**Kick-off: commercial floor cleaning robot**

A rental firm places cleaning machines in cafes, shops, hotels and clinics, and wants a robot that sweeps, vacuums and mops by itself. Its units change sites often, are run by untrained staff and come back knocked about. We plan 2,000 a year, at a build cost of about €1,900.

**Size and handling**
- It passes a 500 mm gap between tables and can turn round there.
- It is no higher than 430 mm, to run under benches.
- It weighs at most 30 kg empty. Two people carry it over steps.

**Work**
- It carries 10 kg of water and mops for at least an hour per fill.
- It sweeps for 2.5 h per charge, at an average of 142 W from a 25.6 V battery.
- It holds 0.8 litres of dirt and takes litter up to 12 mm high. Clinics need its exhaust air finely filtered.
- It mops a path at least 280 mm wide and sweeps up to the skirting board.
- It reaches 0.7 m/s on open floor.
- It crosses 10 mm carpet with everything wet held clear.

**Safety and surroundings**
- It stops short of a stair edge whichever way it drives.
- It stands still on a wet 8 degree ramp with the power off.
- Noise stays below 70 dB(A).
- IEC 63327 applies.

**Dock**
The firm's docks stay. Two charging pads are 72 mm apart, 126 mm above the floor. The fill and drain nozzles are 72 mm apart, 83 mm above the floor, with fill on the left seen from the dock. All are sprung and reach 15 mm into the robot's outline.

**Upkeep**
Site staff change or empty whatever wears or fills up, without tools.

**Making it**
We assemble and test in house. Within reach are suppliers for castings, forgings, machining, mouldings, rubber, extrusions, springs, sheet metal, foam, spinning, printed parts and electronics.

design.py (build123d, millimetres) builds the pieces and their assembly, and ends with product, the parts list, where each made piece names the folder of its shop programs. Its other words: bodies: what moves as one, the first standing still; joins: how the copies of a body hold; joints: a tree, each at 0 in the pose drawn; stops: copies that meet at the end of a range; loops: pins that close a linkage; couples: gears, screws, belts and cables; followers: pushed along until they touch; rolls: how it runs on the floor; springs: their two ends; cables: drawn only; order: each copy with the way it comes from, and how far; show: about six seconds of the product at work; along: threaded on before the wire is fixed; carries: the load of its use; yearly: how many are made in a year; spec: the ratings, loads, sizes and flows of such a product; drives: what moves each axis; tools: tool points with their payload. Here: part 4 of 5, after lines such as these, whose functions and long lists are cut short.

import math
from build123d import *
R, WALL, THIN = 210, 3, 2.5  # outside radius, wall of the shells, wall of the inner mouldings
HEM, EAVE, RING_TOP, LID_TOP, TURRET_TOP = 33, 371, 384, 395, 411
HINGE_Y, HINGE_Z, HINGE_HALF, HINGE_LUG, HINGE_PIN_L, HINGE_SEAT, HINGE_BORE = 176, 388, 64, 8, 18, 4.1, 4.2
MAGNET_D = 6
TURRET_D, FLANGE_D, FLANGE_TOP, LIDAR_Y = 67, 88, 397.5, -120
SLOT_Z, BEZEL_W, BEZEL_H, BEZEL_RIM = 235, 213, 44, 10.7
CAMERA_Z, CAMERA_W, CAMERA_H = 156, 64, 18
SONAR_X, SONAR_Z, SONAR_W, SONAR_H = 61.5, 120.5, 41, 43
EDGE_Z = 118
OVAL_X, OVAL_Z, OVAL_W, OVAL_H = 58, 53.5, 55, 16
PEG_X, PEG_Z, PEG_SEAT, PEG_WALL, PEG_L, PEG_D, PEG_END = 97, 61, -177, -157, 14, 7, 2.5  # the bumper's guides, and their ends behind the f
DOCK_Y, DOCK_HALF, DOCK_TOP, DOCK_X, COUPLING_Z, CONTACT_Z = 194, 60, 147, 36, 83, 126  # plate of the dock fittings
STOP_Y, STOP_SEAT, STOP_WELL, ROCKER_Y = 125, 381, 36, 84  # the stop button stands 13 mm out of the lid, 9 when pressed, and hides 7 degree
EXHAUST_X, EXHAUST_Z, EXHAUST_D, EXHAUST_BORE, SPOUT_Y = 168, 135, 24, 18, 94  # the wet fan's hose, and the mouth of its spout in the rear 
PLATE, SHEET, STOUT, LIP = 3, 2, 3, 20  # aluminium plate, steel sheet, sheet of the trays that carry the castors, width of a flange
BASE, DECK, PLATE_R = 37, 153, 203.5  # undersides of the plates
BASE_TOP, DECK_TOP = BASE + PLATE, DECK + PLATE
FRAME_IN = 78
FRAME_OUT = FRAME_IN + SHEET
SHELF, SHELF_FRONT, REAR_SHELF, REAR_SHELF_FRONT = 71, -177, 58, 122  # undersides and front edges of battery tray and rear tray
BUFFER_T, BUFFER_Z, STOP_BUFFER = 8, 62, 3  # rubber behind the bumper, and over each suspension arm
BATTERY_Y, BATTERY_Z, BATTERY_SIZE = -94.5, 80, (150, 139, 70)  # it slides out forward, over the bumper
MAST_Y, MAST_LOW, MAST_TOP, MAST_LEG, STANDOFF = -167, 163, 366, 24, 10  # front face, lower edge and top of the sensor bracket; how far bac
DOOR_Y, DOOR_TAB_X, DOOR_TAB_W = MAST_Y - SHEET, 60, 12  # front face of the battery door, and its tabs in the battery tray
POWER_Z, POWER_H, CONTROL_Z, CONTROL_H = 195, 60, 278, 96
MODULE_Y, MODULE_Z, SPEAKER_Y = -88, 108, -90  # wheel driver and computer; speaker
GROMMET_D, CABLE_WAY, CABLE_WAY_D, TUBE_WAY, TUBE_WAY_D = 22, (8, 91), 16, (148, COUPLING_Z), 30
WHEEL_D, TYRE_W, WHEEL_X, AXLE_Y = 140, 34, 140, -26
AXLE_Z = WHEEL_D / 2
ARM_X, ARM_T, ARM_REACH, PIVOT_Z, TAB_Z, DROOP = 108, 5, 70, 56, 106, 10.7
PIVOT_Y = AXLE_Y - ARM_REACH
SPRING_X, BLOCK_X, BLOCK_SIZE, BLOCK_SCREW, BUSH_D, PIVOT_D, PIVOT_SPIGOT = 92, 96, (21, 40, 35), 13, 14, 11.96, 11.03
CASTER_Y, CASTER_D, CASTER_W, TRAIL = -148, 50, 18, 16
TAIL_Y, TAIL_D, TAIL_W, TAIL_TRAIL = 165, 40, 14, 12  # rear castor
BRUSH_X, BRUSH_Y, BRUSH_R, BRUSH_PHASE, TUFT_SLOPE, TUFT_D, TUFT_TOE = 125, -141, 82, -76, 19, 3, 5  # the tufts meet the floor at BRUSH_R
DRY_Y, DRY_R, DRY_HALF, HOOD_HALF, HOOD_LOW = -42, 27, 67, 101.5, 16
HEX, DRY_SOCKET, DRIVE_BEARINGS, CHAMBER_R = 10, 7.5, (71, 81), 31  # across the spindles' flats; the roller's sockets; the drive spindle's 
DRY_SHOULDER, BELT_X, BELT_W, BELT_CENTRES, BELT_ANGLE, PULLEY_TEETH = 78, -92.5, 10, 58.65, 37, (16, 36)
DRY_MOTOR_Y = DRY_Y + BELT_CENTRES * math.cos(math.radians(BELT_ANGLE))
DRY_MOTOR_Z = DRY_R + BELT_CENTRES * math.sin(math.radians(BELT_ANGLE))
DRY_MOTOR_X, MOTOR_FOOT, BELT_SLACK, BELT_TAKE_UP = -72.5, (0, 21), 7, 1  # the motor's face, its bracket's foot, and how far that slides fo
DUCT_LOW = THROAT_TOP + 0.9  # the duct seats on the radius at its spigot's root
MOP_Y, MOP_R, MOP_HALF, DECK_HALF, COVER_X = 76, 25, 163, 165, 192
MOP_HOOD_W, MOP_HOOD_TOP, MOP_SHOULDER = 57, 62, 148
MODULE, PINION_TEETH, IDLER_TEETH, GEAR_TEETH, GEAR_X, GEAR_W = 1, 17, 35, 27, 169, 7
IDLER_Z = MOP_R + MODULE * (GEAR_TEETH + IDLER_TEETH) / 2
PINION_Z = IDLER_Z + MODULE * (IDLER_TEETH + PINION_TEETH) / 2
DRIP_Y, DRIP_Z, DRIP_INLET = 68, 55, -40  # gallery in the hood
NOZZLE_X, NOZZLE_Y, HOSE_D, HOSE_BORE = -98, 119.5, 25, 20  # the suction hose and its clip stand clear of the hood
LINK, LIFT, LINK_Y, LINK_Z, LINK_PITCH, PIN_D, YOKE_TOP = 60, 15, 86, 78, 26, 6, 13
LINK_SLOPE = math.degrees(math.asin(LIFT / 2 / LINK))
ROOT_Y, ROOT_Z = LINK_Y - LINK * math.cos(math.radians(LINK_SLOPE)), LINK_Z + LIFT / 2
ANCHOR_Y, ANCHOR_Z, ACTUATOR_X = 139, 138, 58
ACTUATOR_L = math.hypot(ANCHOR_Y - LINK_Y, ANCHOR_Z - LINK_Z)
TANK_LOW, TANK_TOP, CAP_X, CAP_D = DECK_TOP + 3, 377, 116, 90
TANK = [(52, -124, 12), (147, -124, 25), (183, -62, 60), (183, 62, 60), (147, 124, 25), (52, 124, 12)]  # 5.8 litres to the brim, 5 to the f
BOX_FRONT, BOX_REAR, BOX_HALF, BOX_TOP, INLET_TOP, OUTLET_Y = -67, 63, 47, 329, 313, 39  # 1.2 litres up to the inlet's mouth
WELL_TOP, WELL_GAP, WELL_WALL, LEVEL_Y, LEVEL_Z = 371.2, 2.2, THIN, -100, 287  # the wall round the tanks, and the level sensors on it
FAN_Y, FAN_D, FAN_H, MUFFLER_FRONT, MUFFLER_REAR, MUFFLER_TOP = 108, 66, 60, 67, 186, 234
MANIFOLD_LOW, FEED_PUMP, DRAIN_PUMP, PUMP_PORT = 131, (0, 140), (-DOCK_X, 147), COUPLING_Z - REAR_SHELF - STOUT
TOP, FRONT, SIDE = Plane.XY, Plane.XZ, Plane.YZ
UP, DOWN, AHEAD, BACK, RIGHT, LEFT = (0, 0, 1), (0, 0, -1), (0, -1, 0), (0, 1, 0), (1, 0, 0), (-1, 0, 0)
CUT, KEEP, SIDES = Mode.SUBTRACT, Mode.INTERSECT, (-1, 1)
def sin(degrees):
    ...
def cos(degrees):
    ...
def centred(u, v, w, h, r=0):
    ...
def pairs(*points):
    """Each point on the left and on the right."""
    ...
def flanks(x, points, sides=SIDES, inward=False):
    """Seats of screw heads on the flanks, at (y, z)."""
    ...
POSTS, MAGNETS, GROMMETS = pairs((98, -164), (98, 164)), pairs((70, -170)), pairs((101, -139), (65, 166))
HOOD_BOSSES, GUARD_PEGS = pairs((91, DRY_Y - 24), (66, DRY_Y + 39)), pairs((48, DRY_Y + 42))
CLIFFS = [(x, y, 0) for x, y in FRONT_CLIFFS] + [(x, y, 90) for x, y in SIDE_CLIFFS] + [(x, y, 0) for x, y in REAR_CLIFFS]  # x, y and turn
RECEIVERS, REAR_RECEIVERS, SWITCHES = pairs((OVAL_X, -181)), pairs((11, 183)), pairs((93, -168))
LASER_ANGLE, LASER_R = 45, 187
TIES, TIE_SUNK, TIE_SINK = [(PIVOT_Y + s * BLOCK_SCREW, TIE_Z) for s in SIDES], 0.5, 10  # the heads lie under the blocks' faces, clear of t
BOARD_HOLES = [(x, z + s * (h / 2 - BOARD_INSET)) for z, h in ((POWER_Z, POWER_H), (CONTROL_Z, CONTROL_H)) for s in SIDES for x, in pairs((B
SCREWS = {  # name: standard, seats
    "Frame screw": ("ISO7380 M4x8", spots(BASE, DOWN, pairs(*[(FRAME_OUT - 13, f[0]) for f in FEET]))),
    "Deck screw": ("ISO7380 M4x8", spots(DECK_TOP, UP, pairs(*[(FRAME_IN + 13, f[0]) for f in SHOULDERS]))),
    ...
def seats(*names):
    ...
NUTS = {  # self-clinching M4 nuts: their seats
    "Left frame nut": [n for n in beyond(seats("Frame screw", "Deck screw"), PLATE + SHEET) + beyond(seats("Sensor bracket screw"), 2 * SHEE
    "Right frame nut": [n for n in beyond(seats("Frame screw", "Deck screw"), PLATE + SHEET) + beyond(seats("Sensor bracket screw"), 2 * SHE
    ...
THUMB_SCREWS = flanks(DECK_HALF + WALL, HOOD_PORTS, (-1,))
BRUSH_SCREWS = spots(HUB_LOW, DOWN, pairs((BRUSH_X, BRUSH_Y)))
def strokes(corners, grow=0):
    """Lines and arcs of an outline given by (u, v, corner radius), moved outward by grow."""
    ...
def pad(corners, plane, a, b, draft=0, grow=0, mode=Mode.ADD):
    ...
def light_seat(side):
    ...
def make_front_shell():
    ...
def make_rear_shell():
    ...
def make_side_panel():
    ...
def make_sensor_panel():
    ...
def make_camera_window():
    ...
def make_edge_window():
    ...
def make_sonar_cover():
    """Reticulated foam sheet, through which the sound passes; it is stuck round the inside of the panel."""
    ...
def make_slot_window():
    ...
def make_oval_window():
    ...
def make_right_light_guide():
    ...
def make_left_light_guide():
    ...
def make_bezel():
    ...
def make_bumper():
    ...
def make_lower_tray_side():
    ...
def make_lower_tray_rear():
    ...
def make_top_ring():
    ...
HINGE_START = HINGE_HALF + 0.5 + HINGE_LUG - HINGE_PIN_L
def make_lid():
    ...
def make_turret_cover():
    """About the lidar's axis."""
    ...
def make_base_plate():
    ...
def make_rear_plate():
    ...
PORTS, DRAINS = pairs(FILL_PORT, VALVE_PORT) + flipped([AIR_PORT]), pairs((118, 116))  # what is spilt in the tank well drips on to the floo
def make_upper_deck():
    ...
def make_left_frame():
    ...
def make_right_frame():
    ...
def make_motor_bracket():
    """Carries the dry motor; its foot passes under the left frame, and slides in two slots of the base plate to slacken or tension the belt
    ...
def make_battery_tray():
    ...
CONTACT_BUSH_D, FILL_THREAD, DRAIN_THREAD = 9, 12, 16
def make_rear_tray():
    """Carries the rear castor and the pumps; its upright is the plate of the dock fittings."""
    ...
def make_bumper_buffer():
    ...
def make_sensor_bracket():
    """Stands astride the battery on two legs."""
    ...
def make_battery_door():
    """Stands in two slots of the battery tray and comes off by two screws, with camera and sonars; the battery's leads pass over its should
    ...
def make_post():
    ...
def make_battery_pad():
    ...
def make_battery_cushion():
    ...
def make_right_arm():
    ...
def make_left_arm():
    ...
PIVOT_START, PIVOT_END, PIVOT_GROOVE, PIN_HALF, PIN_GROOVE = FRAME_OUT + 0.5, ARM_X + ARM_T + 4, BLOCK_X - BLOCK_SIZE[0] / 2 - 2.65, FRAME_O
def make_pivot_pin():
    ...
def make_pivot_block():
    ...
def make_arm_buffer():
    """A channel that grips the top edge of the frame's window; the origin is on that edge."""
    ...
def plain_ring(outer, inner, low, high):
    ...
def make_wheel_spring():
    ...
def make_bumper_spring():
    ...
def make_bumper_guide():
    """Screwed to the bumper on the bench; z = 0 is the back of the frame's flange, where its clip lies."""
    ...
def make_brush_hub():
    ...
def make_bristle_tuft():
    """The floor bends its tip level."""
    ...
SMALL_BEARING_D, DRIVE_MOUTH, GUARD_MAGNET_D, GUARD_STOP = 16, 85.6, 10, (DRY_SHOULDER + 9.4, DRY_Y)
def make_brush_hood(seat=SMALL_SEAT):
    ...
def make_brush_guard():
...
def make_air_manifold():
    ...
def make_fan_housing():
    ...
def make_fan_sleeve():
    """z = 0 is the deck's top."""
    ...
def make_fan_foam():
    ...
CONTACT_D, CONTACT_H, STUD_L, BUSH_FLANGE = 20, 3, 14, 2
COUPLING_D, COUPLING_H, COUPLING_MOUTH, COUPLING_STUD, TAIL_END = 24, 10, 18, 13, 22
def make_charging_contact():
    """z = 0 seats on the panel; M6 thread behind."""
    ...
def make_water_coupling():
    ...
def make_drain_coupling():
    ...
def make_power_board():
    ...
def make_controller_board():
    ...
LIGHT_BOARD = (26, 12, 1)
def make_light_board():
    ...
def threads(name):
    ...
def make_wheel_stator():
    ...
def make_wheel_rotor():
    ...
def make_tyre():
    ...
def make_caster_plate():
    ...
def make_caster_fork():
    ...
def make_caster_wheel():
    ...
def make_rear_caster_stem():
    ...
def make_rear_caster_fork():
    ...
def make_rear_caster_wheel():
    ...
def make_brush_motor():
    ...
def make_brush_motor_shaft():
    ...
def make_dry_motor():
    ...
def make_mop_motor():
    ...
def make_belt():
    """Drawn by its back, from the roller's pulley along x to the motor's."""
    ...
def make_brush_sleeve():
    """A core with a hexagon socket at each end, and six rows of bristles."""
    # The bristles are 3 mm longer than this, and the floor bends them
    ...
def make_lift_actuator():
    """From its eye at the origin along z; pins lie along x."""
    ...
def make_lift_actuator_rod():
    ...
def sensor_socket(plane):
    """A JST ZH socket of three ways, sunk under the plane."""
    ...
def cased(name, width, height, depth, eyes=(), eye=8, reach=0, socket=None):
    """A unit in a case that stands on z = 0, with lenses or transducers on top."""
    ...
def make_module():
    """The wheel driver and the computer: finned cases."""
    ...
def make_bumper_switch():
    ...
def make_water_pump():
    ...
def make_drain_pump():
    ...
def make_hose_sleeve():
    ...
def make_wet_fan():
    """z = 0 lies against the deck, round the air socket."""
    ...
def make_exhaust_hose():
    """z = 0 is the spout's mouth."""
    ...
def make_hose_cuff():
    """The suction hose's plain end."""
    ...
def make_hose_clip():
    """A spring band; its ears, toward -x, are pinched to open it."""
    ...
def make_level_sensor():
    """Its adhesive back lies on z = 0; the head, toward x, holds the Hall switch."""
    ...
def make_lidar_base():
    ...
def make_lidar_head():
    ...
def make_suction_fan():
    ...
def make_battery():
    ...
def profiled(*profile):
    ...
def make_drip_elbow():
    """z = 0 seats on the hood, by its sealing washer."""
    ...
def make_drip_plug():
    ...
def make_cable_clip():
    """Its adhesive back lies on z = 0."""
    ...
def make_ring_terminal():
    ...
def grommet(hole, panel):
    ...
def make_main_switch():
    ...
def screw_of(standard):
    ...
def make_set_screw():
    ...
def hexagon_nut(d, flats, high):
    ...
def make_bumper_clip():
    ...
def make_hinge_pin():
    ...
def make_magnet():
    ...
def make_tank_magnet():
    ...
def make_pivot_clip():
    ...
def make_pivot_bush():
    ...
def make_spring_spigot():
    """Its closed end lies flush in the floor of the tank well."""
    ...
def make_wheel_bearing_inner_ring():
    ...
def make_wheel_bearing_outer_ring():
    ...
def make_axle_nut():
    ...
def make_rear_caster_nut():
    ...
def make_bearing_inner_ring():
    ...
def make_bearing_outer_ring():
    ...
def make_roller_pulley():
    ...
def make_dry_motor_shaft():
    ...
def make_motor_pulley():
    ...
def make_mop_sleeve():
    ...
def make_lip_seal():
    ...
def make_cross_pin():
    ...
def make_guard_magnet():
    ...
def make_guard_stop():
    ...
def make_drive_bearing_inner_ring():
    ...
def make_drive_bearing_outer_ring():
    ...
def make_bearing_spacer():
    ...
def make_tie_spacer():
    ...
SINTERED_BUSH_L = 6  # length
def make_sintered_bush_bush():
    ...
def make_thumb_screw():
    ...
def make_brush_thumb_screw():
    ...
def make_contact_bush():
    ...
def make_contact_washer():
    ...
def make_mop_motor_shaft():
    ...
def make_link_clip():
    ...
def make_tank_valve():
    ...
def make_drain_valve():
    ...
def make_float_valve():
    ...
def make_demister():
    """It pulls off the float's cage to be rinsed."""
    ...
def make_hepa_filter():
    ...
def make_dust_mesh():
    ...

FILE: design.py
def make_deck_grommet():
    return grommet(GROMMET_D, PLATE)


def make_frame_grommet():
    return grommet(CABLE_WAY_D, SHEET)


def make_tube_grommet():
    return grommet(TUBE_WAY_D, SHEET)


def make_standoff():
    return plain_ring(4.2, 3, 0, STANDOFF)


def make_depth_camera():
    return cased("Depth camera", 68, 20, 27, [(-20, 0), (0, 0), (20, 0)], 9, 2)


def make_range_bar():
    return cased("Range bar", 140, 22, 14, [(-50, 0), (0, 0), (50, 0)], 14, 4)


def make_sonar():
    return cased("Sonar", 20, 24, 12, [(0, 0)], 16, 10)


def make_speaker():
    return cased("Speaker", 40, 26, 12)


def make_line_laser():
    return cased("Line laser", 20, 18, -50, socket=Plane((0, 9, -29), x_dir=RIGHT, z_dir=BACK))


def make_cliff_sensor():
    with BuildPart() as sensor:
        add(cased("Cliff sensor", 22, 10, -6))
        pad(centred(0, 0, 3.6, 6), TOP, 0, 6)
        sensor_socket(Plane((0, 0, 6), x_dir=BACK, z_dir=UP))
    return sensor.part


def make_dock_receiver():
    return cased("Dock receiver", 18, 9, 20, socket=TOP.offset(20))


def make_stop_button_body():
    return profiled((0, -32), (7.9, -32), (7.9, -10), (8, -10), (8, 0), (10, 0), (10, 5), (5.05, 5), (5.05, -6), (0, -6))


def make_stop_button_head():
    return profiled((0, -2), (5, -2), (5, 13), (15, 13, 1), (15, 24, 3), (0, 27))


def make_stop_button_nut():
    return plain_ring(20, 16, -WALL - 4, -WALL)


def make_contact_nut():
    return hexagon_nut(6, 10, 3)


def make_coupling_nut():
    return hexagon_nut(FILL_THREAD, 18, 6)


def make_drain_nut():
    return hexagon_nut(DRAIN_THREAD, 24, 8)


# Assembly

def at(place, z_dir=UP, x_dir=None):
    return Plane(place, x_dir=x_dir, z_dir=z_dir).location


def across(y, z, x=0, side=1):
    """A place whose z runs across the robot, toward that side, and whose x points to the rear."""
    return at((side * x, y, z), (side, 0, 0), BACK)


def on_bracket(x, z, y=MAST_Y):
    return at((x, y, z), AHEAD, RIGHT)


def on_rear(x, y, z):
    return at((x, y, z), BACK, LEFT)


def on_well(point, facing_way, z, side):
    """A place on the outside of the tank well, whose x runs up the wall; point lies on the right tank's outline."""
    p, way = (Vector(side * v.X, v.Y) for v in (Vector(point), Vector(facing_way)))
    return at(p + way * well_outside(z) + Vector(0, 0, z), way * cos(1) - Vector(0, 0, sin(1)), way * sin(1) + Vector(0, 0, cos(1)))


def over(z):
    """Turned half round about a line along y at that height."""
    return Pos(0, 0, 2 * z) * Rot(0, 180, 0)


def copies_at(places, piece):
    return [place * piece for place in places]


def screws(name):
    standard, places = SCREWS[name]
    return copies_at([at(*place) for place in places], screw_of(standard))


def clinch_nuts(name):
    return copies_at([at(*place) for place in NUTS[name]], profiled((2, -0.9), (2.7, -0.9), (2.7, 0), (3.95, 0), (3.95, 2), (2, 2)))


LINK_PINS = [(ROOT_Y, ROOT_Z), (ROOT_Y, ROOT_Z + LINK_PITCH), (ANCHOR_Y, ANCHOR_Z), (LINK_Y, LINK_Z), (LINK_Y, LINK_Z + LINK_PITCH)]
CLIP_Z = 177
CLIPS = [((a + b) / 2, (b - a).normalized().cross(Vector(UP))) for a, b in strokes([c[:2] for c in TANK])[1:4]]  # middles of a tank's outer sides, and the ways that they face
ACTUATOR_WAY = (0, (LINK_Y - ANCHOR_Y) / ACTUATOR_L, (LINK_Z - ANCHOR_Z) / ACTUATOR_L)

if __name__ == "__main__":
    here, about, quarter = Location(), Rot(0, 0, 180), Rot(0, 0, 90)
    wheels, pivots = [across(AXLE_Y, AXLE_Z, side=s) for s in SIDES], [across(PIVOT_Y, PIVOT_Z, side=s) for s in SIDES]
    brushes = [Pos(s * BRUSH_X, BRUSH_Y, 0) * Rot(0, 0, 90 + s * (90 - BRUSH_PHASE)) for s in SIDES]
    dry, mop = across(DRY_Y, DRY_R), across(MOP_Y, MOP_R)
    dry_motor = at((DRY_MOTOR_X, DRY_MOTOR_Y, DRY_MOTOR_Z), LEFT, UP)
    actuator, stop = at((ACTUATOR_X, ANCHOR_Y, ANCHOR_Z), ACTUATOR_WAY, RIGHT), Pos(0, STOP_Y, STOP_SEAT)
    idle_ends, wet_end = [across(DRY_Y, DRY_R, DRY_SHOULDER), across(MOP_Y, MOP_R, MOP_SHOULDER, -1)], across(MOP_Y, MOP_R, MOP_SHOULDER)
    bearings, drive_bearings = [*idle_ends, wet_end, wet_end * Pos(0, 0, 7)], [across(DRY_Y, DRY_R, x, -1) for x in DRIVE_BEARINGS]
    contacts = [on_rear(x, DOCK_Y, CONTACT_Z) for x, in pairs((DOCK_X,))]
    hub_bearings = [wheel * Pos(0, 0, x) for wheel in wheels for x in (118, 154)]
    pegs = [at((x, PEG_WALL + SHEET, PEG_Z), BACK, DOWN) for x, in pairs((PEG_X,))]
    battery_pads = [*[Pos(0, y, DECK - 4) for y in (-125, -50)], *[across(BATTERY_Y + 5, MODULE_Z, FRAME_IN - 4, s) for s in SIDES], on_rear(0, MAST_Y, MODULE_Z)]
    nozzle = Pos(NOZZLE_X, NOZZLE_Y, 0)
    roller_pulley, motor_pulley, pinion = across(DRY_Y, DRY_R, -BELT_X, -1) * quarter, at((BELT_X, DRY_MOTOR_Y, DRY_MOTOR_Z), RIGHT, UP), across(MOP_Y, PINION_Z, GEAR_X) * quarter
    set_screws = [(roller_pulley, 4, 0), (motor_pulley, 2, BELT_W / 2 + 2.8), (pinion, 2.5, GEAR_W + PINION_HUB[1] / 2)]
    assembly = Compound(children=[
        here * make_base_plate(),  # Base plate-1
        here * make_rear_plate(),  # Rear plate-1
        here * make_left_frame(),  # Left frame-1
        here * make_right_frame(),  # Right frame-1
        here * make_battery_tray(),  # Battery tray-1
        here * make_rear_tray(),  # Rear tray-1
        at((0, SHELF_FRONT, BUFFER_Z), AHEAD, RIGHT) * make_bumper_buffer(),  # Bumper buffer-1
        here * make_upper_deck(),  # Upper deck-1
        here * make_sensor_bracket(),  # Sensor bracket-1
        here * make_battery_door(),  # Battery door-1
        *copies_at([Pos(x, y, DECK_TOP) for x, y in POSTS], make_post()),  # Post
        here * make_front_shell(),  # Front shell-1
        about * make_rear_shell(),  # Rear shell-1
        *copies_at([Rot(0, 0, 90 * s) for s in SIDES], make_side_panel()),  # Side panel
        here * make_sensor_panel(),  # Sensor panel-1
        here * make_camera_window(),  # Camera window-1
        *copies_at([over(EDGE_Z), here], make_edge_window()),  # Edge window
        *copies_at([over(SONAR_Z), here], make_sonar_cover()),  # Sonar cover
        here * make_bezel(),  # Bezel-1
        here * make_slot_window(),  # Slot window-1
        here * make_left_light_guide(),  # Left light guide-1
        here * make_right_light_guide(),  # Right light guide-1
        *copies_at([light_seat(s).offset(-LIGHT_BOARD[2]).location for s in SIDES], make_light_board()),  # Light board
        here * make_bumper(),  # Bumper-1
        *copies_at([over(OVAL_Z), here], make_oval_window()),  # Oval window
        *copies_at(pegs, make_bumper_guide()),  # Bumper guide
        *copies_at(pegs, make_bumper_clip()),  # Bumper clip
        *copies_at([peg * Pos(0, 0, PEG_SEAT - PEG_WALL - SHEET) for peg in pegs], make_bumper_spring()),  # Bumper spring
        *copies_at([Rot(0, 0, 90 * s) for s in SIDES], make_lower_tray_side()),  # Lower tray side
        about * make_lower_tray_rear(),  # Lower tray rear-1
        here * make_top_ring(),  # Top ring-1
        here * make_lid(),  # Lid-1
        *copies_at([across(HINGE_Y, HINGE_Z, HINGE_START, s) for s in SIDES], make_hinge_pin()),  # Hinge pin
        *copies_at([Pos(x, y, z) for z in (RING_TOP - 3, RING_TOP + 0.3) for x, y in MAGNETS], make_magnet()),  # Magnet
        *copies_at([Pos(s * TANK_MAGNET[0], LEVEL_Y, TANK_TOP + THIN - TANK_MAGNET_H) for s in SIDES], make_tank_magnet()),  # Tank magnet
        Pos(0, LIDAR_Y, 0) * make_turret_cover(),  # Turret cover-1
        here * make_left_arm(),  # Left arm-1
        here * make_right_arm(),  # Right arm-1
        *copies_at(pivots, make_pivot_pin()),  # Pivot pin
        *copies_at([pivot * Pos(0, 0, PIVOT_GROOVE + 0.05) for pivot in pivots], make_pivot_clip()),  # Pivot clip
        *copies_at([Pos(x, y, BASE_TOP) * Rot(0, 0, 180 * (x < 0)) for x, y in pairs((BLOCK_X, PIVOT_Y))], make_pivot_block()),  # Pivot block
        *copies_at([at(*place) for place in flanks(FRAME_OUT, TIES)], make_tie_spacer()),  # Tie spacer
        *copies_at([Pos(x, AXLE_Y + 1, TAB_Z + STOP_BUFFER) for x, in pairs((FRAME_IN + SHEET / 2,))], make_arm_buffer()),  # Arm buffer
        *copies_at([at((x + s * BLOCK_SIZE[0] / 2, PIVOT_Y, PIVOT_Z), (s, 0, 0)) for x, in pairs((BLOCK_X,)) for s in SIDES], make_pivot_bush()),  # Pivot bush
        *copies_at([Pos(x, y, TAB_Z) for x, y in pairs((SPRING_X, AXLE_Y))], make_wheel_spring()),  # Wheel spring
        *copies_at([at((x, y, DECK_TOP), DOWN) for x, y in pairs((SPRING_X, AXLE_Y))], make_spring_spigot()),  # Spring spigot
        *copies_at(wheels, make_wheel_stator()),  # Wheel stator
        *copies_at(wheels, make_wheel_rotor()),  # Wheel rotor
        *copies_at(wheels, make_tyre()),  # Tyre
        *copies_at(hub_bearings, make_wheel_bearing_inner_ring()),  # Wheel bearing inner ring
        *copies_at(hub_bearings, make_wheel_bearing_outer_ring()),  # Wheel bearing outer ring
        *copies_at([wheel * Pos(0, 0, ARM_X - 6) for wheel in wheels], make_axle_nut()),  # Axle nut, thread lock
        Pos(0, CASTER_Y, 0) * make_caster_plate(),  # Caster plate-1
        Pos(0, CASTER_Y, 0) * make_caster_fork(),  # Caster fork-1
        across(CASTER_Y + TRAIL, CASTER_D / 2) * make_caster_wheel(),  # Caster wheel-1
        Pos(0, TAIL_Y, 0) * make_rear_caster_stem(),  # Rear caster stem-1
        Pos(0, TAIL_Y, 0) * make_rear_caster_fork(),  # Rear caster fork-1
        across(TAIL_Y + TAIL_TRAIL, TAIL_D / 2) * make_rear_caster_wheel(),  # Rear caster wheel-1
        Pos(0, TAIL_Y, REAR_SHELF + STOUT) * make_rear_caster_nut(),  # Rear caster nut, thread lock-1
        *copies_at([Pos(s * BRUSH_X, BRUSH_Y, BASE_TOP) * Rot(0, 0, 45 * s) for s in SIDES], make_brush_motor()),  # Brush motor
        *copies_at([brush * Pos(0, 0, BASE_TOP) for brush in brushes], make_brush_motor_shaft()),  # Brush motor shaft
        *copies_at(brushes, make_brush_hub()),  # Brush hub
        *copies_at([brush * Rot(0, 0, angle) for brush in brushes for angle in (0, 120, 240)], make_bristle_tuft()),  # Bristle tuft
        here * make_brush_hood(),  # Brush hood-1
        *copies_at([Pos(x, y, HOOD_LOW) for x, y in HOOD_BOSSES], make_guard_magnet()),  # Guard magnet
        Pos(*GUARD_STOP, HOOD_LOW - SHEET) * make_guard_stop(),  # Guard stop-1
        here * make_brush_guard(),  # Brush guard-1
        here * make_brush_lip(),  # Brush lip-1
        drive_bearings[0] * make_dry_roller_shaft(),  # Dry roller shaft-1
        *copies_at(drive_bearings, make_drive_bearing_inner_ring()),  # Drive bearing inner ring
        *copies_at(drive_bearings, make_drive_bearing_outer_ring()),  # Drive bearing outer ring
        drive_bearings[0] * make_bearing_spacer(),  # Bearing spacer-1
        *copies_at(idle_ends, make_idle_spindle()),  # Idle spindle
        dry * make_brush_sleeve(),  # Brush sleeve-1
        *copies_at(bearings, make_bearing_inner_ring()),  # Bearing inner ring
        *copies_at(bearings, make_bearing_outer_ring()),  # Bearing outer ring
        roller_pulley * make_roller_pulley(),  # Roller pulley-1
        dry_motor * make_dry_motor(),  # Dry motor-1
        dry_motor * make_dry_motor_shaft(),  # Dry motor shaft-1
        here * make_motor_bracket(),  # Motor bracket-1
        motor_pulley * make_motor_pulley(),  # Motor pulley-1
        across(DRY_Y, DRY_R, BELT_X) * Rot(0, 0, BELT_ANGLE) * make_belt(),  # Belt-1
        *copies_at([place * at((seat + 4, 0, z), RIGHT) for place, seat, z in set_screws], make_set_screw()),  # Set screw, thread lock
        Pos(0, 0, DUCT_LOW) * make_duct(),  # Duct-1
        here * make_mop_hood(),  # Mop hood-1
        here * make_end_plate(),  # End plate-1
        here * make_gear_case(),  # Gear case-1
        here * make_gear_cover(),  # Gear cover-1
        *copies_at([at(*place) for place in THUMB_SCREWS], make_thumb_screw()),  # Thumb screw
        *copies_at([across(DRIP_Y, DRIP_Z, DECK_HALF, s) for s in SIDES], make_drip_plug()),  # Drip plug
        Pos(DRIP_INLET, DRIP_Y, MOP_HOOD_TOP) * make_drip_elbow(),  # Drip elbow-1
        wet_end * make_wet_roller_shaft(),  # Wet roller shaft-1
        mop * make_roller_core(),  # Roller core-1
        *copies_at([across(MOP_Y, MOP_R, PLUG_X, s) for s in SIDES], make_roller_plug()),  # Roller plug
        mop * make_mop_sleeve(),  # Mop sleeve-1
        mop * make_lip_seal(),  # Lip seal-1
        across(MOP_Y, MOP_R, GEAR_X) * quarter * make_roller_gear(),  # Roller gear-1
        Pos(GEAR_X + CROSS_PIN_Z, MOP_Y, MOP_R) * make_cross_pin(),  # Cross pin-1
        across(MOP_Y, IDLER_Z, GEAR_X) * quarter * make_idler_gear(),  # Idler gear-1
        across(MOP_Y, IDLER_Z, GEAR_X + (GEAR_W - SINTERED_BUSH_L) / 2) * make_sintered_bush_bush(),  # Idler bush-1
        pinion * make_pinion(),  # Pinion-1
        across(MOP_Y, IDLER_Z, DECK_HALF) * make_idler_pin(),  # Idler pin-1
        across(MOP_Y, PINION_Z, DECK_HALF) * make_mop_motor(),  # Mop motor-1
        across(MOP_Y, PINION_Z, DECK_HALF) * quarter * make_mop_motor_shaft(),  # Mop motor shaft-1
        here * make_squeegee_carrier(),  # Squeegee carrier-1
        here * make_squeegee_blade(),  # Squeegee blade-1
        nozzle * make_hose_cuff(),  # Hose cuff-1
        nozzle * make_hose_clip(),  # Hose clip-1
        here * make_deck_bracket(),  # Deck bracket-1
        *copies_at([Pos(0, y, z) * Rot(-LINK_SLOPE, 0, 0) for y, z in LINK_PINS[:2]], make_lift_yoke()),  # Lift yoke
        *copies_at([across(y, z) for y, z in LINK_PINS], make_link_pin()),  # Link pin
        *copies_at([across(y, z, x + 0.05) * turn for grooves, pins, turn in ((END_GROOVES, LINK_PINS, here), (EYE_GROOVES, LINK_PINS[2:4], about)) for y, z in pins for x in grooves], make_link_clip()),  # Link clip
        actuator * make_lift_actuator(),  # Lift actuator-1
        actuator * make_lift_actuator_rod(),  # Lift actuator rod-1
        Pos(0, BATTERY_Y, BATTERY_Z) * make_battery(),  # Battery-1
        *copies_at([Pos(0, y, SHELF + STOUT) for y in (-135, -55)], make_battery_cushion()),  # Battery cushion
        *copies_at(battery_pads, make_battery_pad()),  # Battery pad
        here * make_clean_tank(),  # Clean tank-1
        here * make_waste_tank(),  # Waste tank-1
        *copies_at([about, here], make_tank_top()),  # Tank top
        *copies_at([turn * Pos(BAIL_X, 0, BAIL_Z) for turn in (about, here)] + [Pos(BOX_BAIL_X, BOX_Y, BAIL_Z)], make_tank_bail()),  # Tank bail
        here * make_tank_well(),  # Tank well-1
        *copies_at([on_well((TANK[0][0], LEVEL_Y), LEFT, LEVEL_Z, s) for s in SIDES], make_level_sensor()),  # Level sensor
        Pos(CAP_X, 0, 0) * make_clean_tank_cap(),  # Clean tank cap-1
        Pos(-CAP_X, 0, 0) * make_waste_tank_cap(),  # Waste tank cap-1
        *copies_at([Pos(*PORTS[k], PIPE_LOW) for k in (4, 1)], make_standpipe()),  # Standpipe
        Pos(*PORTS[0], PIPE_LOW) * make_inlet_pipe(),  # Inlet pipe-1
        Pos(*PORTS[2], PIPE_LOW) * make_drain_valve(),  # Drain valve-1
        Pos(*PORTS[3], PIPE_LOW) * make_tank_valve(),  # Tank valve-1
        Pos(*PORTS[4], PIPE_TOP) * make_float_valve(),  # Float valve-1
        Pos(*PORTS[4], PIPE_TOP) * make_demister(),  # Demister-1
        Pos(*PORTS[1], PIPE_TOP) * make_float_valve(),  # Fill valve-1
        Pos(*PORTS[0], DECK_TOP) * make_hose_socket(),  # Hose socket-1
        Pos(*PORTS[4], DECK_TOP) * make_air_socket(),  # Air socket-1
        Pos(*PORTS[2], DECK_TOP) * make_drain_socket(),  # Drain socket-1
        *copies_at([Pos(*PORTS[k], DECK_TOP) for k in (1, 3)], make_tube_socket()),  # Tube socket
        here * make_dust_box(),  # Dust box-1
        here * make_dust_box_lid(),  # Dust box lid-1
        Pos(0, OUTLET_Y, TANK_LOW + THIN) * make_clean_air_pipe(),  # Clean air pipe-1
        here * make_filter_tray(),  # Filter tray-1
        Pos(0, 0, TRAY_LOW) * make_dust_mesh(),  # Dust mesh-1
        here * make_filter_seal(),  # Filter seal-1
        Pos(0, 0, SEAL_TOP) * make_hepa_filter(),  # HEPA filter-1
        Pos(0, 0, DECK_TOP) * make_dust_gasket(),  # Dust gasket-1
        here * make_air_manifold(),  # Air manifold-1
        here * make_fan_housing(),  # Fan housing-1
        Pos(0, FAN_Y, DECK_TOP) * make_fan_sleeve(),  # Fan sleeve-1
        Pos(0, FAN_Y, DECK_TOP + 4) * make_suction_fan(),  # Suction fan-1
        here * make_fan_foam(),  # Fan foam-1
        Pos(*PORTS[4], DECK) * make_wet_fan(),  # Wet fan-1

        on_rear(-EXHAUST_X, SPOUT_Y, EXHAUST_Z) * make_exhaust_hose(),  # Exhaust hose-1
        *copies_at([on_well(point, way, CLIP_Z, s) for s in SIDES for point, way in CLIPS], make_cable_clip()),  # Cable clip
        Pos(*FEED_PUMP, REAR_SHELF + STOUT) * make_water_pump(),  # Water pump-1
        Pos(*DRAIN_PUMP, REAR_SHELF + STOUT) * make_drain_pump(),  # Drain pump-1
        on_rear(-DOCK_X, DOCK_Y - TAIL_END - 0.5, COUPLING_Z) * make_hose_sleeve(),  # Hose sleeve-1
        *copies_at([Pos(x, y, DECK) for x, y in GROMMETS], make_deck_grommet()),  # Deck grommet
        *copies_at([across(*CABLE_WAY, FRAME_IN, s) for s in SIDES], make_frame_grommet()),  # Frame grommet
        *copies_at([across(*TUBE_WAY, FRAME_IN, s) for s in SIDES], make_tube_grommet()),  # Tube grommet
        across(MODULE_Y, MODULE_Z, FRAME_OUT, -1) * make_module(),  # Navigation computer-1
        across(MODULE_Y, MODULE_Z, FRAME_OUT) * make_module(),  # Wheel driver-1
        on_rear(0, MAST_Y + STANDOFF, POWER_Z) * make_power_board(),  # Power board-1
        on_rear(0, MAST_Y + STANDOFF, CONTROL_Z) * make_controller_board(),  # Controller board-1
        *copies_at([on_rear(x, MAST_Y, z) for x, z in BOARD_HOLES], make_standoff()),  # Standoff
        Pos(0, LIDAR_Y, MAST_TOP) * make_lidar_base(),  # Lidar base-1
        Pos(0, LIDAR_Y, MAST_TOP) * make_lidar_head(),  # Lidar head-1
        on_bracket(0, CAMERA_Z, DOOR_Y) * make_depth_camera(),  # Depth camera-1
        on_bracket(0, SLOT_Z) * make_range_bar(),  # Range bar-1
        *copies_at([on_bracket(x, SONAR_Z, DOOR_Y) for x, in pairs((SONAR_X,))], make_sonar()),  # Sonar
        Pos(0, SPEAKER_Y, BASE_TOP) * make_speaker(),  # Speaker-1
        *copies_at([Rot(0, 0, s * LASER_ANGLE) * Pos(0, -LASER_R, DECK) for s in SIDES], make_line_laser()),  # Line laser
        *copies_at([Pos(x, y, BASE) * Rot(0, 0, turn) for x, y, turn in CLIFFS], make_cliff_sensor()),  # Cliff sensor
        *copies_at([Pos(x, y, BASE_TOP) for x, y in RECEIVERS] + [Pos(x, y, REAR_SHELF + STOUT) for x, y in REAR_RECEIVERS], make_dock_receiver()),  # Dock receiver
        *copies_at([Pos(x, y, BASE_TOP) * Rot(0, 0, 180 * (x > 0)) for x, y in SWITCHES], make_bumper_switch()),  # Bumper switch
        stop * make_stop_button_body(),  # Stop button body-1
        stop * make_stop_button_head(),  # Stop button head-1
        stop * make_stop_button_nut(),  # Stop button nut-1
        Pos(0, ROCKER_Y, RING_TOP) * make_main_switch(),  # Main switch-1
        *copies_at(contacts, make_contact_bush()),  # Contact bush
        *copies_at([place * Pos(0, 0, BUSH_FLANGE) for place in contacts], make_charging_contact()),  # Charging contact
        *copies_at([place * Pos(0, 0, -STOUT - 1.6) for place in contacts], make_contact_washer()),  # Contact washer
        *copies_at([at((x, DOCK_Y - STOUT - 4.6, CONTACT_Z), AHEAD, UP) for x, in pairs((DOCK_X,))], make_ring_terminal()),  # Ring terminal
        *copies_at([place * Pos(0, 0, -STOUT - depth) for depth in (4.6, 8.4) for place in contacts], make_contact_nut()),  # Contact nut
        on_rear(DOCK_X, DOCK_Y, COUPLING_Z) * make_water_coupling(),  # Water coupling-1
        on_rear(-DOCK_X, DOCK_Y, COUPLING_Z) * make_drain_coupling(),  # Drain coupling-1
        on_rear(DOCK_X, DOCK_Y - STOUT - 6, COUPLING_Z) * make_coupling_nut(),  # Coupling nut-1
        on_rear(-DOCK_X, DOCK_Y - STOUT - 8, COUPLING_Z) * make_drain_nut(),  # Drain nut-1
        *screws("Frame screw"),  # Frame screw
        *screws("Deck screw"),  # Deck screw
        *screws("Battery tray screw"),  # Battery tray screw
        *screws("Rear tray screw"),  # Rear tray screw
        *screws("Sensor bracket screw"),  # Sensor bracket screw
        *screws("Battery door screw"),  # Battery door screw
        *screws("Motor bracket screw, thread lock"),  # Motor bracket screw, thread lock
        *screws("Low shell screw"),  # Low shell screw
        *screws("High shell screw"),  # High shell screw
        *screws("Lower tray screw"),  # Lower tray screw
        *screws("Caster screw"),  # Caster screw
        *screws("Post screw"),  # Post screw
        *screws("Ring screw"),  # Ring screw
        *screws("Pivot block screw"),  # Pivot block screw
        *screws("Tie screw"),  # Tie screw
        *screws("Arm spring stud"),  # Arm spring stud
        *screws("Brush motor screw"),  # Brush motor screw
        *copies_at([at(*place) for place in BRUSH_SCREWS], make_brush_thumb_screw()),  # Brush thumb screw
        *screws("Floor sensor screw"),  # Floor sensor screw
        *screws("Cliff sensor screw"),  # Cliff sensor screw
        *screws("Pump screw"),  # Pump screw
        *screws("Wet fan screw"),  # Wet fan screw
        *screws("Module screw"),  # Module screw
        *screws("Dry motor screw, thread lock"),  # Dry motor screw, thread lock
        *screws("Mop motor screw"),  # Mop motor screw
        *screws("Line laser screw"),  # Line laser screw
        *screws("Speaker screw"),  # Speaker screw
        *screws("Sensor screw"),  # Sensor screw
        *screws("Range bar screw"),  # Range bar screw
        *screws("Lidar screw"),  # Lidar screw
        *screws("Board screw"),  # Board screw
        *screws("Panel screw"),  # Panel screw
        *screws("Turret screw"),  # Turret screw
        *screws("Gear cover screw"),  # Gear cover screw
        *screws("Bumper screw"),  # Bumper screw
        *screws("Hood screw"),  # Hood screw
        *screws("Manifold screw"),  # Manifold screw
        *screws("Fan housing screw"),  # Fan housing screw
        *screws("End plate screw"),  # End plate screw
        *screws("Deck bracket screw"),  # Deck bracket screw
        *screws("Squeegee screw"),  # Squeegee screw
        *clinch_nuts("Left frame nut"),  # Left frame nut
        *clinch_nuts("Right frame nut"),  # Right frame nut
        *clinch_nuts("Base plate nut"),  # Base plate nut
        *clinch_nuts("Rear plate nut"),  # Rear plate nut
        *clinch_nuts("Upper deck nut"),  # Upper deck nut
        *clinch_nuts("Sensor bracket nut"),  # Sensor bracket nut
    ])


def named(piece, *numbers):
    return [f"{piece}-{n}" for n in numbers or (1,)]


def count(piece, n):
    return named(piece, *range(1, n + 1))


def made(material, finish, folder=None, **more):
    return {"material": material, "finish": finish, "folder": folder, **more}


def unit(name, finish, grams, material="ABS", **more):
    return {"bought": name, "finish": finish, "grams": grams, "material": material, **more}


def thread(male, d, pitch, low, high):
    return [{"male": male, "d": d, "pitch": pitch, "from": [0, 0, low], "to": [0, 0, high]}]


def put(copies, way=None, travel=40, **more):
    return {"put": [copies] if isinstance(copies, str) else copies, **({"from": way, "travel": travel} if way else {}), **more}


def group(name, steps, way=None, travel=150, **more):
    return [{"group": name, "steps": steps}, put("@" + name, way, travel, **more)]


def fasten(name, test=lambda x, y, z: True, travel=14):
    """Steps that drive these screws or press these nuts, one for each direction."""
    places = NUTS[name] if name in NUTS else SCREWS[name][1]
    chosen = [(f"{name}-{k + 1}", tuple(round(v) for v in way)) for k, (place, way) in enumerate(places) if test(*place)]
    return [put([copy for copy, w in chosen if w == way], way, travel) for way in dict.fromkeys(w for copy, w in chosen)]


def each(piece, other, how, *numbers):
    return [[copy, other, how] for copy in named(piece, *numbers)]


def hinge(name, on, moves, place, axis=RIGHT, **more):
    return {"name": name, "type": "hinge", "on": on, "moves": moves, "at": place, "axis": axis, **more}


WHITE, DARK, BLACK, MOP_BLUE = "#f6f6f9 plastic", "#3b3c44 plastic", "#060608 plastic", "#2b303d"
STEEL, ALUMINIUM, STAINLESS, NYLON = "galvanised steel DX51D", "aluminium 5052-H32", "stainless steel 303", "PA6-GF30"
POLYESTER = "PBT-GF30"  # does not swell in water, so that the wet deck's ends keep hold of their bearings
HUB_MOTOR = "brushless hub motor wheel 140 mm with soft grooved tyre (55 Shore A), 24 V 100 W, 3 N m rated, 8 peak, spring-applied brake 4 N m 24 V 6 W, 6001 bearings, Hall sensors and 1024 line encoder"
CASTER, REAR_CASTER = "swivel castor 50 mm, ball race, polyurethane tread, 30 kg", "swivel castor 40 mm on an M8 x 15 stem, 58 high, ball race, polyurethane tread, 30 kg"
BRUSH_MOTOR = "planetary gear motor 28 mm, 24 V 8 W, 40:1, 150 rpm, 0.3 N m, with encoder and suppression"
DRY_MOTOR = "brushless motor 36 mm with driver and Hall encoder, 24 V 40 W, 2500 rpm, 0.15 N m"
MOP_MOTOR = "brushless planetary gear motor 36 mm with driver and Hall encoder, 24 V 50 W, 6.3:1, 480 rpm, 0.7 N m"
ACTUATOR = "linear actuator 24 V, 100 N, 10 mm/s, self-locking, with slotted eye, end switches and potentiometer"
LIDAR, STOP = "2D lidar scanner 360 deg, 10 Hz, 5 V 2 W, with motor and encoder", "emergency stop switch for a 16 mm hole, latching red mushroom head, two NC contacts 5 A"

PIECES = {
    "Base plate": made(ALUMINIUM, "black anodised aluminium"), "Rear plate": made(ALUMINIUM, "black anodised aluminium"),
    "Upper deck": made(ALUMINIUM, "aluminium"), "Post": made("aluminium 6063-T6", "aluminium"), "Pivot block": made("aluminium 6061-T6", "aluminium"),
    **{name: made(STEEL, "zinc steel") for name in ("Left frame", "Right frame", "Battery tray", "Rear tray", "Sensor bracket", "Battery door", "Motor bracket", "Deck bracket", "Lift yoke")},
    **{name: made("PC-ABS", WHITE) for name in ("Front shell", "Rear shell", "Side panel", "Sensor panel")},
    **{name: made("PC-ABS", DARK) for name in ("Top ring", "Lid", "Bumper")},
    **{name: made("PC", BLACK) for name in ("Slot window", "Oval window", "Turret cover")},
    "Camera window": made("acrylic", BLACK), "Edge window": made("acrylic", BLACK), "Sonar cover": made("foam", "#dadada foam"), "Bezel": made("PC-ABS", "#f78b12 plastic"),
    "Left light guide": made("PC", "#8fc0ff plastic"), "Right light guide": made("PC", "#8fc0ff plastic"),
    "Lower tray side": made("ABS", "#26272c plastic"), "Lower tray rear": made("ABS", "#26272c plastic"),
    **{name: made("mild steel S235", "zinc steel") for name in ("Left arm", "Right arm")}, "Pivot pin": made("structural steel S355", "zinc steel"),
    "Wheel spring": made("spring steel", "zinc steel"), "Bumper guide": made("acetal (POM)", "white plastic"), "Bumper spring": made("stainless steel 304", "stainless steel"), "Bumper buffer": made("rubber EPDM", "black rubber"),
    "Brush hub": made("TPU", "#151517 plastic"), "Brush hood": made("ABS", "#17171b plastic"), "Brush guard": made(STEEL, "black paint"), "Brush lip": made("rubber EPDM", MOP_BLUE + " rubber"), "Duct": made("PVC", "grey plastic"),
    **{name: made(STAINLESS, "stainless steel") for name in ("Dry roller shaft", "Wet roller shaft", "Idle spindle", "Link pin", "Roller gear", "Idler pin")},
    "Pinion": made(STAINLESS, "stainless steel", threads=[{"male": False, "d": 3, "pitch": 0.5, "from": PINION_TAP[0][0], "to": (PINION_BORE / 2, *PINION_TAP[0][0][1:])}]),
    "Idler gear": made("brass C360", "brass"), "Mop hood": made("aluminium 6063-T6", "black anodised aluminium"),
    **{name: made(POLYESTER, "#2c2d32 plastic") for name in ("End plate", "Gear case", "Gear cover")},
    **{name: made(NYLON, "#2c2d32 plastic") for name in ("Squeegee carrier", "Roller plug")},
    "Roller core": made("aluminium 6063-T6", "aluminium"), "Squeegee blade": made("rubber NBR", MOP_BLUE + " rubber"),
    "Clean tank": made("PP", "#bcd6ea plastic"), "Waste tank": made("PP", "#8d9299 plastic"), "Tank top": made("PP", "#c9ccd1 plastic"), **{name: made("PP", "white plastic") for name in ("Standpipe", "Inlet pipe")},
    "Tank bail": made("stainless steel 304", "stainless steel", flexible=True), "Tank well": made("ABS", "#26272c plastic"),
    "Clean tank cap": made("TPE", "#2f7fd0 plastic"), "Waste tank cap": made("TPE", "#55585e plastic"), **{f"{kind} socket": made("TPE", "black plastic") for kind in ("Air", "Hose", "Tube", "Drain")},
    "Dust box": made("ABS", "clear"), "Dust box lid": made("ABS", "#55585e plastic"), "Filter tray": made("ABS", "#55585e plastic"), "Clean air pipe": made("PVC", "grey plastic"),
    "Air manifold": made("ABS", "black plastic"), "Fan housing": made("ABS", "black plastic"),
    "Fan sleeve": made("TPE", "black plastic"), **{name: made("foam", "dark grey foam") for name in ("Battery pad", "Battery cushion", "Fan foam", "Dust gasket", "Filter seal")},
    "Charging contact": made("brass C360", "nickel", threads=thread(True, 6, 1, -STUD_L, -2)),
    **{name: made("acetal (POM)", "black plastic", threads=thread(True, d, pitch, -COUPLING_STUD, -STOUT)) for name, d, pitch in (("Water coupling", FILL_THREAD, 1.75), ("Drain coupling", DRAIN_THREAD, 2))},
    **{name: made("FR4", "green") for name in ("Power board", "Controller board", "Light board")},
}
for name, piece in PIECES.items():
    piece["folder"] = name.lower().replace(" ", "_")
PIECES.update({
    "Wheel stator": unit(HUB_MOTOR, "steel", 1300, "steel", threads=thread(True, 12, 1.75, ARM_X - 6.5, ARM_X + 1)), "Wheel rotor": unit(HUB_MOTOR, "aluminium", 780, "aluminium"),
    "Tyre": unit(HUB_MOTOR, "#5c5d66 rubber", 186, "rubber"), "Wheel bearing inner ring": unit(HUB_MOTOR, "steel", 8, "steel"), "Wheel bearing outer ring": unit(HUB_MOTOR, "steel", 14, "steel"),
    "Caster plate": unit(CASTER, "zinc steel", 80, "steel"), "Caster fork": unit(CASTER, "#1c1c20 plastic", 40, NYLON), "Caster wheel": unit(CASTER, "#74757e plastic", 38, "PA6"),
    "Rear caster stem": unit(REAR_CASTER, "zinc steel", 30, "steel", threads=thread(True, 8, 1.25, REAR_SHELF, REAR_SHELF + 15)), "Rear caster fork": unit(REAR_CASTER, "blackened steel", 55, "steel"),
    "Rear caster wheel": unit(REAR_CASTER, "#74757e plastic", 19, "PA6"),
    "Brush motor": unit(BRUSH_MOTOR, "steel", 140, "steel", threads=threads("Brush motor")), "Brush motor shaft": unit(BRUSH_MOTOR, "steel", 6, "steel", threads=threads("Brush motor shaft")),
    "Dry motor": unit(DRY_MOTOR, "blackened steel", 230, "steel", threads=threads("Dry motor")), "Dry motor shaft": unit(DRY_MOTOR, "steel", 6, "steel"),
    "Mop motor": unit(MOP_MOTOR, "blackened steel", 380, "steel", threads=threads("Mop motor")), "Mop motor shaft": unit(MOP_MOTOR, "steel", 6, "steel"),
    "Lift actuator": unit(ACTUATOR, "black plastic", 55), "Lift actuator rod": unit(ACTUATOR, "aluminium", 8, "aluminium"),
    "Lidar base": unit(LIDAR, "black plastic", 110, threads=threads("Lidar base")), "Lidar head": unit(LIDAR, "black plastic", 45),
    "Stop button body": unit(STOP, "yellow plastic", 10, "PA6", threads=thread(True, 16, 1, -10, -0.5)), "Stop button head": unit(STOP, "red plastic", 6, "PA6"),
    "Stop button nut": unit(STOP, "grey plastic", 1.5, "PA6", threads=thread(False, 16, 1, -WALL - 4, -WALL)),
    "Bristle tuft": unit("nylon bristle tuft 3 x 54, fused root", "#111113 plastic", 0.3, "PA6", flexible=True),
    "Brush sleeve": unit("tufted nylon brush roller 60 x 134, 10 mm hexagon sockets", MOP_BLUE + " plastic", 85, "PA6"),
    "Mop sleeve": unit("microfibre roller wrap 50 x 326, bore 36, hook-and-loop seam", MOP_BLUE + " felt", 90, "felt"),
    "Roller pulley": unit("timing pulley GT2, 36 teeth, 10 mm belt, bore 8, no hub or flanges, set screw", "aluminium", 11, "aluminium", threads=threads("Roller pulley")),
    "Motor pulley": unit("timing pulley GT2, 16 teeth, 10 mm belt, bore 5, set screw", "aluminium", 4, "aluminium", threads=threads("Motor pulley")),
    "Belt": unit("timing belt GT2, 10 wide, endless, 170 long", "black rubber", 2.2, "rubber", flexible=True),
    "Lip seal": unit("shaft seal 8 x 16 x 5, NBR", "black rubber", 2, "rubber NBR"), "Pivot bush": unit("flanged plain bush 12 x 14 x 9, flange 20, plastic", "grey plastic", 0.8, "acetal (POM)"),
    "Idler bush": unit("sintered bronze bush 6 x 10 x 6", "bronze, brass-coloured", 1.99, "sintered bronze SINT-A50, oil-soaked"), "Bearing spacer": unit("spacer sleeve 10 x 8.1 x 5, stainless", "stainless steel", 1.05, STAINLESS),
    "Tie spacer": unit("spacer sleeve 7 x 4.3 x 5.5, aluminium", "aluminium", 0.35, "aluminium"), "Arm buffer": unit("rubber edge channel for 2 mm sheet, 5 x 8, 24 long", "black rubber", 0.9, "rubber EPDM"),
    "Thumb screw": unit("knurled thumb screw M4 x 12, with collar, head 16 x 9.5", "stainless steel", 8.7, STAINLESS, threads=thread(True, 4, 0.7, -12, 0)),
    "Brush thumb screw": unit("knurled thumb screw M3 x 8, with collar, head 12 x 7.5, nylon patch on the thread", "stainless steel", 5, STAINLESS, threads=thread(True, 3, 0.5, -8, 0)),
    "Hose cuff": unit("cuff of the corrugated stretch hose, 20 bore, 24 long", "grey rubber", 5, "TPE"), "Exhaust hose": unit("rubber hose 18 x 3, 22 long", "black rubber", 5, "rubber EPDM"),
    "Hose clip": unit("spring band hose clip for 25 mm, 10 wide, stainless", "stainless steel", 5.5, "stainless spring steel 301", flexible=True),
    "Demister": unit("reticulated foam filter sleeve 46 x 33 x 25, 20 ppi", "dark grey foam", 0.6, "foam"),
    "Drip elbow": unit("barbed elbow for 4 mm tube, M5 male with sealing washer", "nickel", 5, "brass C360", threads=thread(True, 5, 0.8, -4, 0)),
    "Tank valve": unit("self-closing slit valve 22 mm with strainer, opens at 5 kPa", "grey rubber", 4, "rubber EPDM"), "Drain valve": unit("self-closing cross-slit valve 22 mm, bore 12, opens at 5 kPa", "grey rubber", 3, "rubber EPDM"),
    "Float valve": unit("float shut-off valve in a mesh cage, full bore, push-on, 22 mm", "white plastic", 14, "TPE"),
    "Fill valve": unit("float fill valve, non-return, push-on, 22 mm", "white plastic", 16, "TPE"), "Drip plug": unit("tapered rubber plug for a 5 mm bore", "black rubber", 0.2, "rubber EPDM"),
    "Hose sleeve": unit("rubber hose 10 x 2, 15 long", "black rubber", 1.4, "rubber EPDM"),
    "Cross pin": unit("slotted spring pin ISO 8752 2.5 x 16, heavy duty, stainless", "stainless steel", 0.37, "stainless spring steel 301", flexible=True),
    "Cable clip": unit("self-adhesive harness clip 34 x 7, nylon", "black plastic", 0.8, "PA6"),
    "HEPA filter": unit("pleated HEPA filter panel 82 x 80 x 38 in a plastic frame, 0.17 m2", "white", 45, "PP"),
    "Dust mesh": unit("woven stainless mesh 80 x 78, 0.3 mm openings", "stainless steel", 4, "stainless steel 304"),
    **{name: unit(f"rubber grommet for a {d} mm hole in {t} mm sheet", "black rubber", d / 16, "rubber") for name, d, t in (
        ("Deck grommet", GROMMET_D, PLATE), ("Frame grommet", CABLE_WAY_D, SHEET), ("Tube grommet", TUBE_WAY_D, SHEET))},
    "Suction fan": unit("brushless suction fan with driver, 24 V 120 W, 15 kPa", "black plastic", 260),
    "Wet fan": unit("brushless bypass blower for moist air, with driver, 24 V 50 W, 6 kPa, 10 l/s", "black plastic", 110, threads=threads("Wet fan")),
    "Water pump": unit("diaphragm pump with check valves, 24 V 5 W, brushless, 1 l/min", "grey plastic", 110, threads=threads("Pump")),
    "Drain pump": unit("self-priming flexible impeller pump, 10 mm ports, 24 V 15 W, brushless, 4 l/min", "grey plastic", 130, threads=threads("Pump")),
    "Battery": unit("LFP battery pack 25.6 V 15 Ah (384 Wh), XT60 lead, 30 A fuse, BMS with coulomb counter, thermistors, CAN and on/off input", "#2456b0 plastic", 3000),
    "Navigation computer": unit("Linux computer module with IMU, Wi-Fi, 4G, CAN, USB and audio amplifier, 9-36 V 10 W, finned case", "black anodised aluminium", 230, "aluminium", threads=threads("Module")),
    "Wheel driver": unit("dual brushless servo driver 24 V, 2 x 12 A peak, two brake outputs, enable input, CAN, finned case", "aluminium", 240, "aluminium", threads=threads("Module")),
    **{name: unit(text, "black plastic", grams, threads=threads(name)) for name, text, grams in (
        ("Depth camera", "depth camera module, USB, 5 V 2 W", 45), ("Range bar", "time-of-flight sensor bar, 5 V 2 W", 60), ("Sonar", "ultrasonic sensor 40 kHz, 5 V", 12),
        ("Speaker", "boxed speaker 4 ohm 3 W", 22), ("Line laser", "line laser edge sensor, 5 V", 22), ("Cliff sensor", "infrared cliff sensor, 3.3 V", 2),
        ("Dock receiver", "infrared dock receiver, 3.3 V", 4), ("Bumper switch", "slotted optical sensor, 3.3 V", 2))},
    "Level sensor": unit("self-adhesive capacitive level strip 199 x 16 with Hall switch, 3.3 V", "black plastic", 12),
    "Spring spigot": unit("blind self-clinching standoff M6 x 12, closed head, zinc-plated steel", "zinc steel", 3.8, "steel", threads=thread(False, 6, 1, 4, 12)),
    "Ring terminal": unit("ring terminal M6, 2.5 mm2", "tin", 1, "copper"), "Contact bush": unit("insulating shoulder washer M6, nylon, flange 22 x 2", "white plastic", 0.9, "PA6"),
    # The 608 and 688 bearings have C3 play for their press fits and are sealed on both sides, those of the wet roller are stainless, and the main switch has two poles; the standards' names can't say so
    **{name: {"bought": standard} for name, standard in (
        ("Bearing inner ring", "BEARING 608"), ("Bearing outer ring", "BEARING 608"), ("Drive bearing inner ring", "BEARING 688"), ("Drive bearing outer ring", "BEARING 688"),
        ("Hinge pin", f"ISO2338 4x{HINGE_PIN_L}"), ("Magnet", f"MAGNET {MAGNET_D}x3"), ("Guard magnet", f"MAGNET {GUARD_MAGNET_D}x3"), ("Tank magnet", f"MAGNET {TANK_MAGNET_D}x{TANK_MAGNET_H}"), ("Guard stop", "STANDOFF M3x6"),
        ("Pivot clip", "DIN6799 9"), ("Link clip", "DIN6799 5"), ("Axle nut, thread lock", "ISO4035 M12"), ("Coupling nut", "ISO4035 M12"), ("Drain nut", "ISO4035 M16"), ("Rear caster nut, thread lock", "ISO4032 M8"),
        ("Contact nut", "ISO4035 M6"), ("Contact washer", "NYLON M6"),
        ("Bumper clip", "DIN6799 6"), ("Standoff", f"STANDOFF M3x{STANDOFF}"), ("Main switch", "SWITCH rocker"), ("Set screw, thread lock", "ISO4026 M3x4"))},
    **{name: {"bought": standard} for name, (standard, places) in SCREWS.items()},
    **{name: {"bought": "CLINCH M4"} for name in NUTS},
})

BODIES = {
    "frame": ["Base plate-1"],
    **{f"{hand} arm": [f"{hand.title()} arm-1", *[f"{p}-{n}" for p in ("Pivot pin", "Pivot clip", "Arm spring stud", "Wheel stator", "Axle nut, thread lock")], *named("Wheel bearing inner ring", 2 * n - 1, 2 * n)]
       for n, hand in ((1, "left"), (2, "right"))},
    **{f"{hand} wheel": [f"Wheel rotor-{n}", f"Tyre-{n}", *named("Wheel bearing outer ring", 2 * n - 1, 2 * n)] for n, hand in ((1, "left"), (2, "right"))},
    **{f"{hand} brush": [f"Brush motor shaft-{n}", f"Brush hub-{n}", f"Brush thumb screw-{n}", *named("Bristle tuft", 3 * n - 2, 3 * n - 1, 3 * n)] for n, hand in ((1, "left"), (2, "right"))},
    "caster fork": ["Caster fork-1"], "caster wheel": ["Caster wheel-1"], "rear fork": ["Rear caster fork-1"], "rear wheel": ["Rear caster wheel-1"],
    "dry roller": [*[f"{p}-1" for p in ("Dry roller shaft", "Brush sleeve", "Idle spindle", "Roller pulley", "Set screw, thread lock", "Bearing spacer", "Bearing inner ring")], *count("Drive bearing inner ring", 2)],
    "dry motor": ["Dry motor shaft-1", "Motor pulley-1", "Set screw, thread lock-2"],
    "lower yoke": ["Lift yoke-1"], "upper yoke": ["Lift yoke-2"], "lift pin": ["Link pin-4", *named("Link clip", 7, 8, 13, 14)],
    "actuator": ["Lift actuator-1"], "actuator rod": ["Lift actuator rod-1"],
    "wet deck": [*[f"{p}-1" for p in ("Mop hood", "End plate", "Gear case", "Gear cover", "Drip elbow", "Lip seal", "Idler pin", "Mop motor", "Squeegee carrier", "Squeegee blade", "Hose cuff", "Hose clip", "Deck bracket")],
                 *named("Bearing outer ring", 2, 3, 4), "Link pin-5", *named("Link clip", 9, 10), *count("Drip plug", 2), *count("Thumb screw", 2),
                 *[c for p in ("Mop motor screw", "Gear cover screw", "End plate screw", "Deck bracket screw", "Squeegee screw") for c in count(p, len(seats(p)))]],
    "wet roller": ["Wet roller shaft-1", "Idle spindle-2", "Roller core-1", "Mop sleeve-1", "Roller gear-1", "Cross pin-1", *count("Roller plug", 2), *named("Bearing inner ring", 2, 3, 4)],
    "idler": ["Idler gear-1", "Idler bush-1"], "mop motor": ["Mop motor shaft-1", "Pinion-1", "Set screw, thread lock-3"], "lidar head": ["Lidar head-1"], "stop button": ["Stop button head-1"],
    "bumper": ["Bumper-1", *[c for p in ("Oval window", "Bumper guide", "Bumper clip", "Bumper screw") for c in count(p, 2)]], "lid": ["Lid-1", *named("Magnet", 3, 4)],
    "left bail": ["Tank bail-1"], "right bail": ["Tank bail-2"], "dust bail": ["Tank bail-3"],
}

WASTE_SOCKETS = ["Air socket-1", "Hose socket-1", "Drain socket-1"]
DECK_SOCKETS = WASTE_SOCKETS + count("Tube socket", 2)
JOINS = [
    # Nuts, standoffs and spigots clinch themselves: the sheet flows into their undercuts, which are not drawn
    *[[copy, name[:-4] + "-1", "press"] for name, places in NUTS.items() for copy in count(name, len(places))],
    *each("Standoff", "Sensor bracket-1", "press", *range(1, 9)), *each("Spring spigot", "Upper deck-1", "press", 1, 2), ["Guard stop-1", "Brush guard-1", "press"],
    *each("Camera window", "Sensor panel-1", "glue"), *each("Edge window", "Sensor panel-1", "glue", 1, 2), *each("Sonar cover", "Sensor panel-1", "glue", 1, 2),
    *[[f"{p}-1", "Front shell-1", "glue"] for p in ("Bezel", "Left light guide", "Right light guide")], *each("Light board", "Front shell-1", "glue", 1, 2),
    ["Slot window-1", "Bezel-1", "glue"], *each("Oval window", "Bumper-1", "glue", 1, 2), ["Bumper buffer-1", "Battery tray-1", "glue"], ["Main switch-1", "Top ring-1", "snap"],
    *each("Hinge pin", "Top ring-1", "glue", 1, 2), *each("Magnet", "Top ring-1", "glue", 1, 2), *each("Magnet", "Lid-1", "glue", 3, 4), ["Tank magnet-1", "Tank top-1", "press"], ["Tank magnet-2", "Tank top-2", "press"],
    ["Pivot pin-1", "Left arm-1", "weld"], ["Pivot pin-2", "Right arm-1", "weld"], *each("Pivot bush", "Pivot block-1", "press", 1, 2), *each("Pivot bush", "Pivot block-2", "press", 3, 4),
    ["Arm buffer-1", "Left frame-1", "glue"], ["Arm buffer-2", "Right frame-1", "glue"],
    *each("Bristle tuft", "Brush hub-1", "glue", 1, 2, 3), *each("Bristle tuft", "Brush hub-2", "glue", 4, 5, 6),
    *each("Drive bearing inner ring", "Dry roller shaft-1", "press", 1, 2), *each("Drive bearing outer ring", "Brush hood-1", "press", 1, 2), ["Bearing inner ring-1", "Idle spindle-1", "press"], ["Duct-1", "Brush hood-1", "glue"],
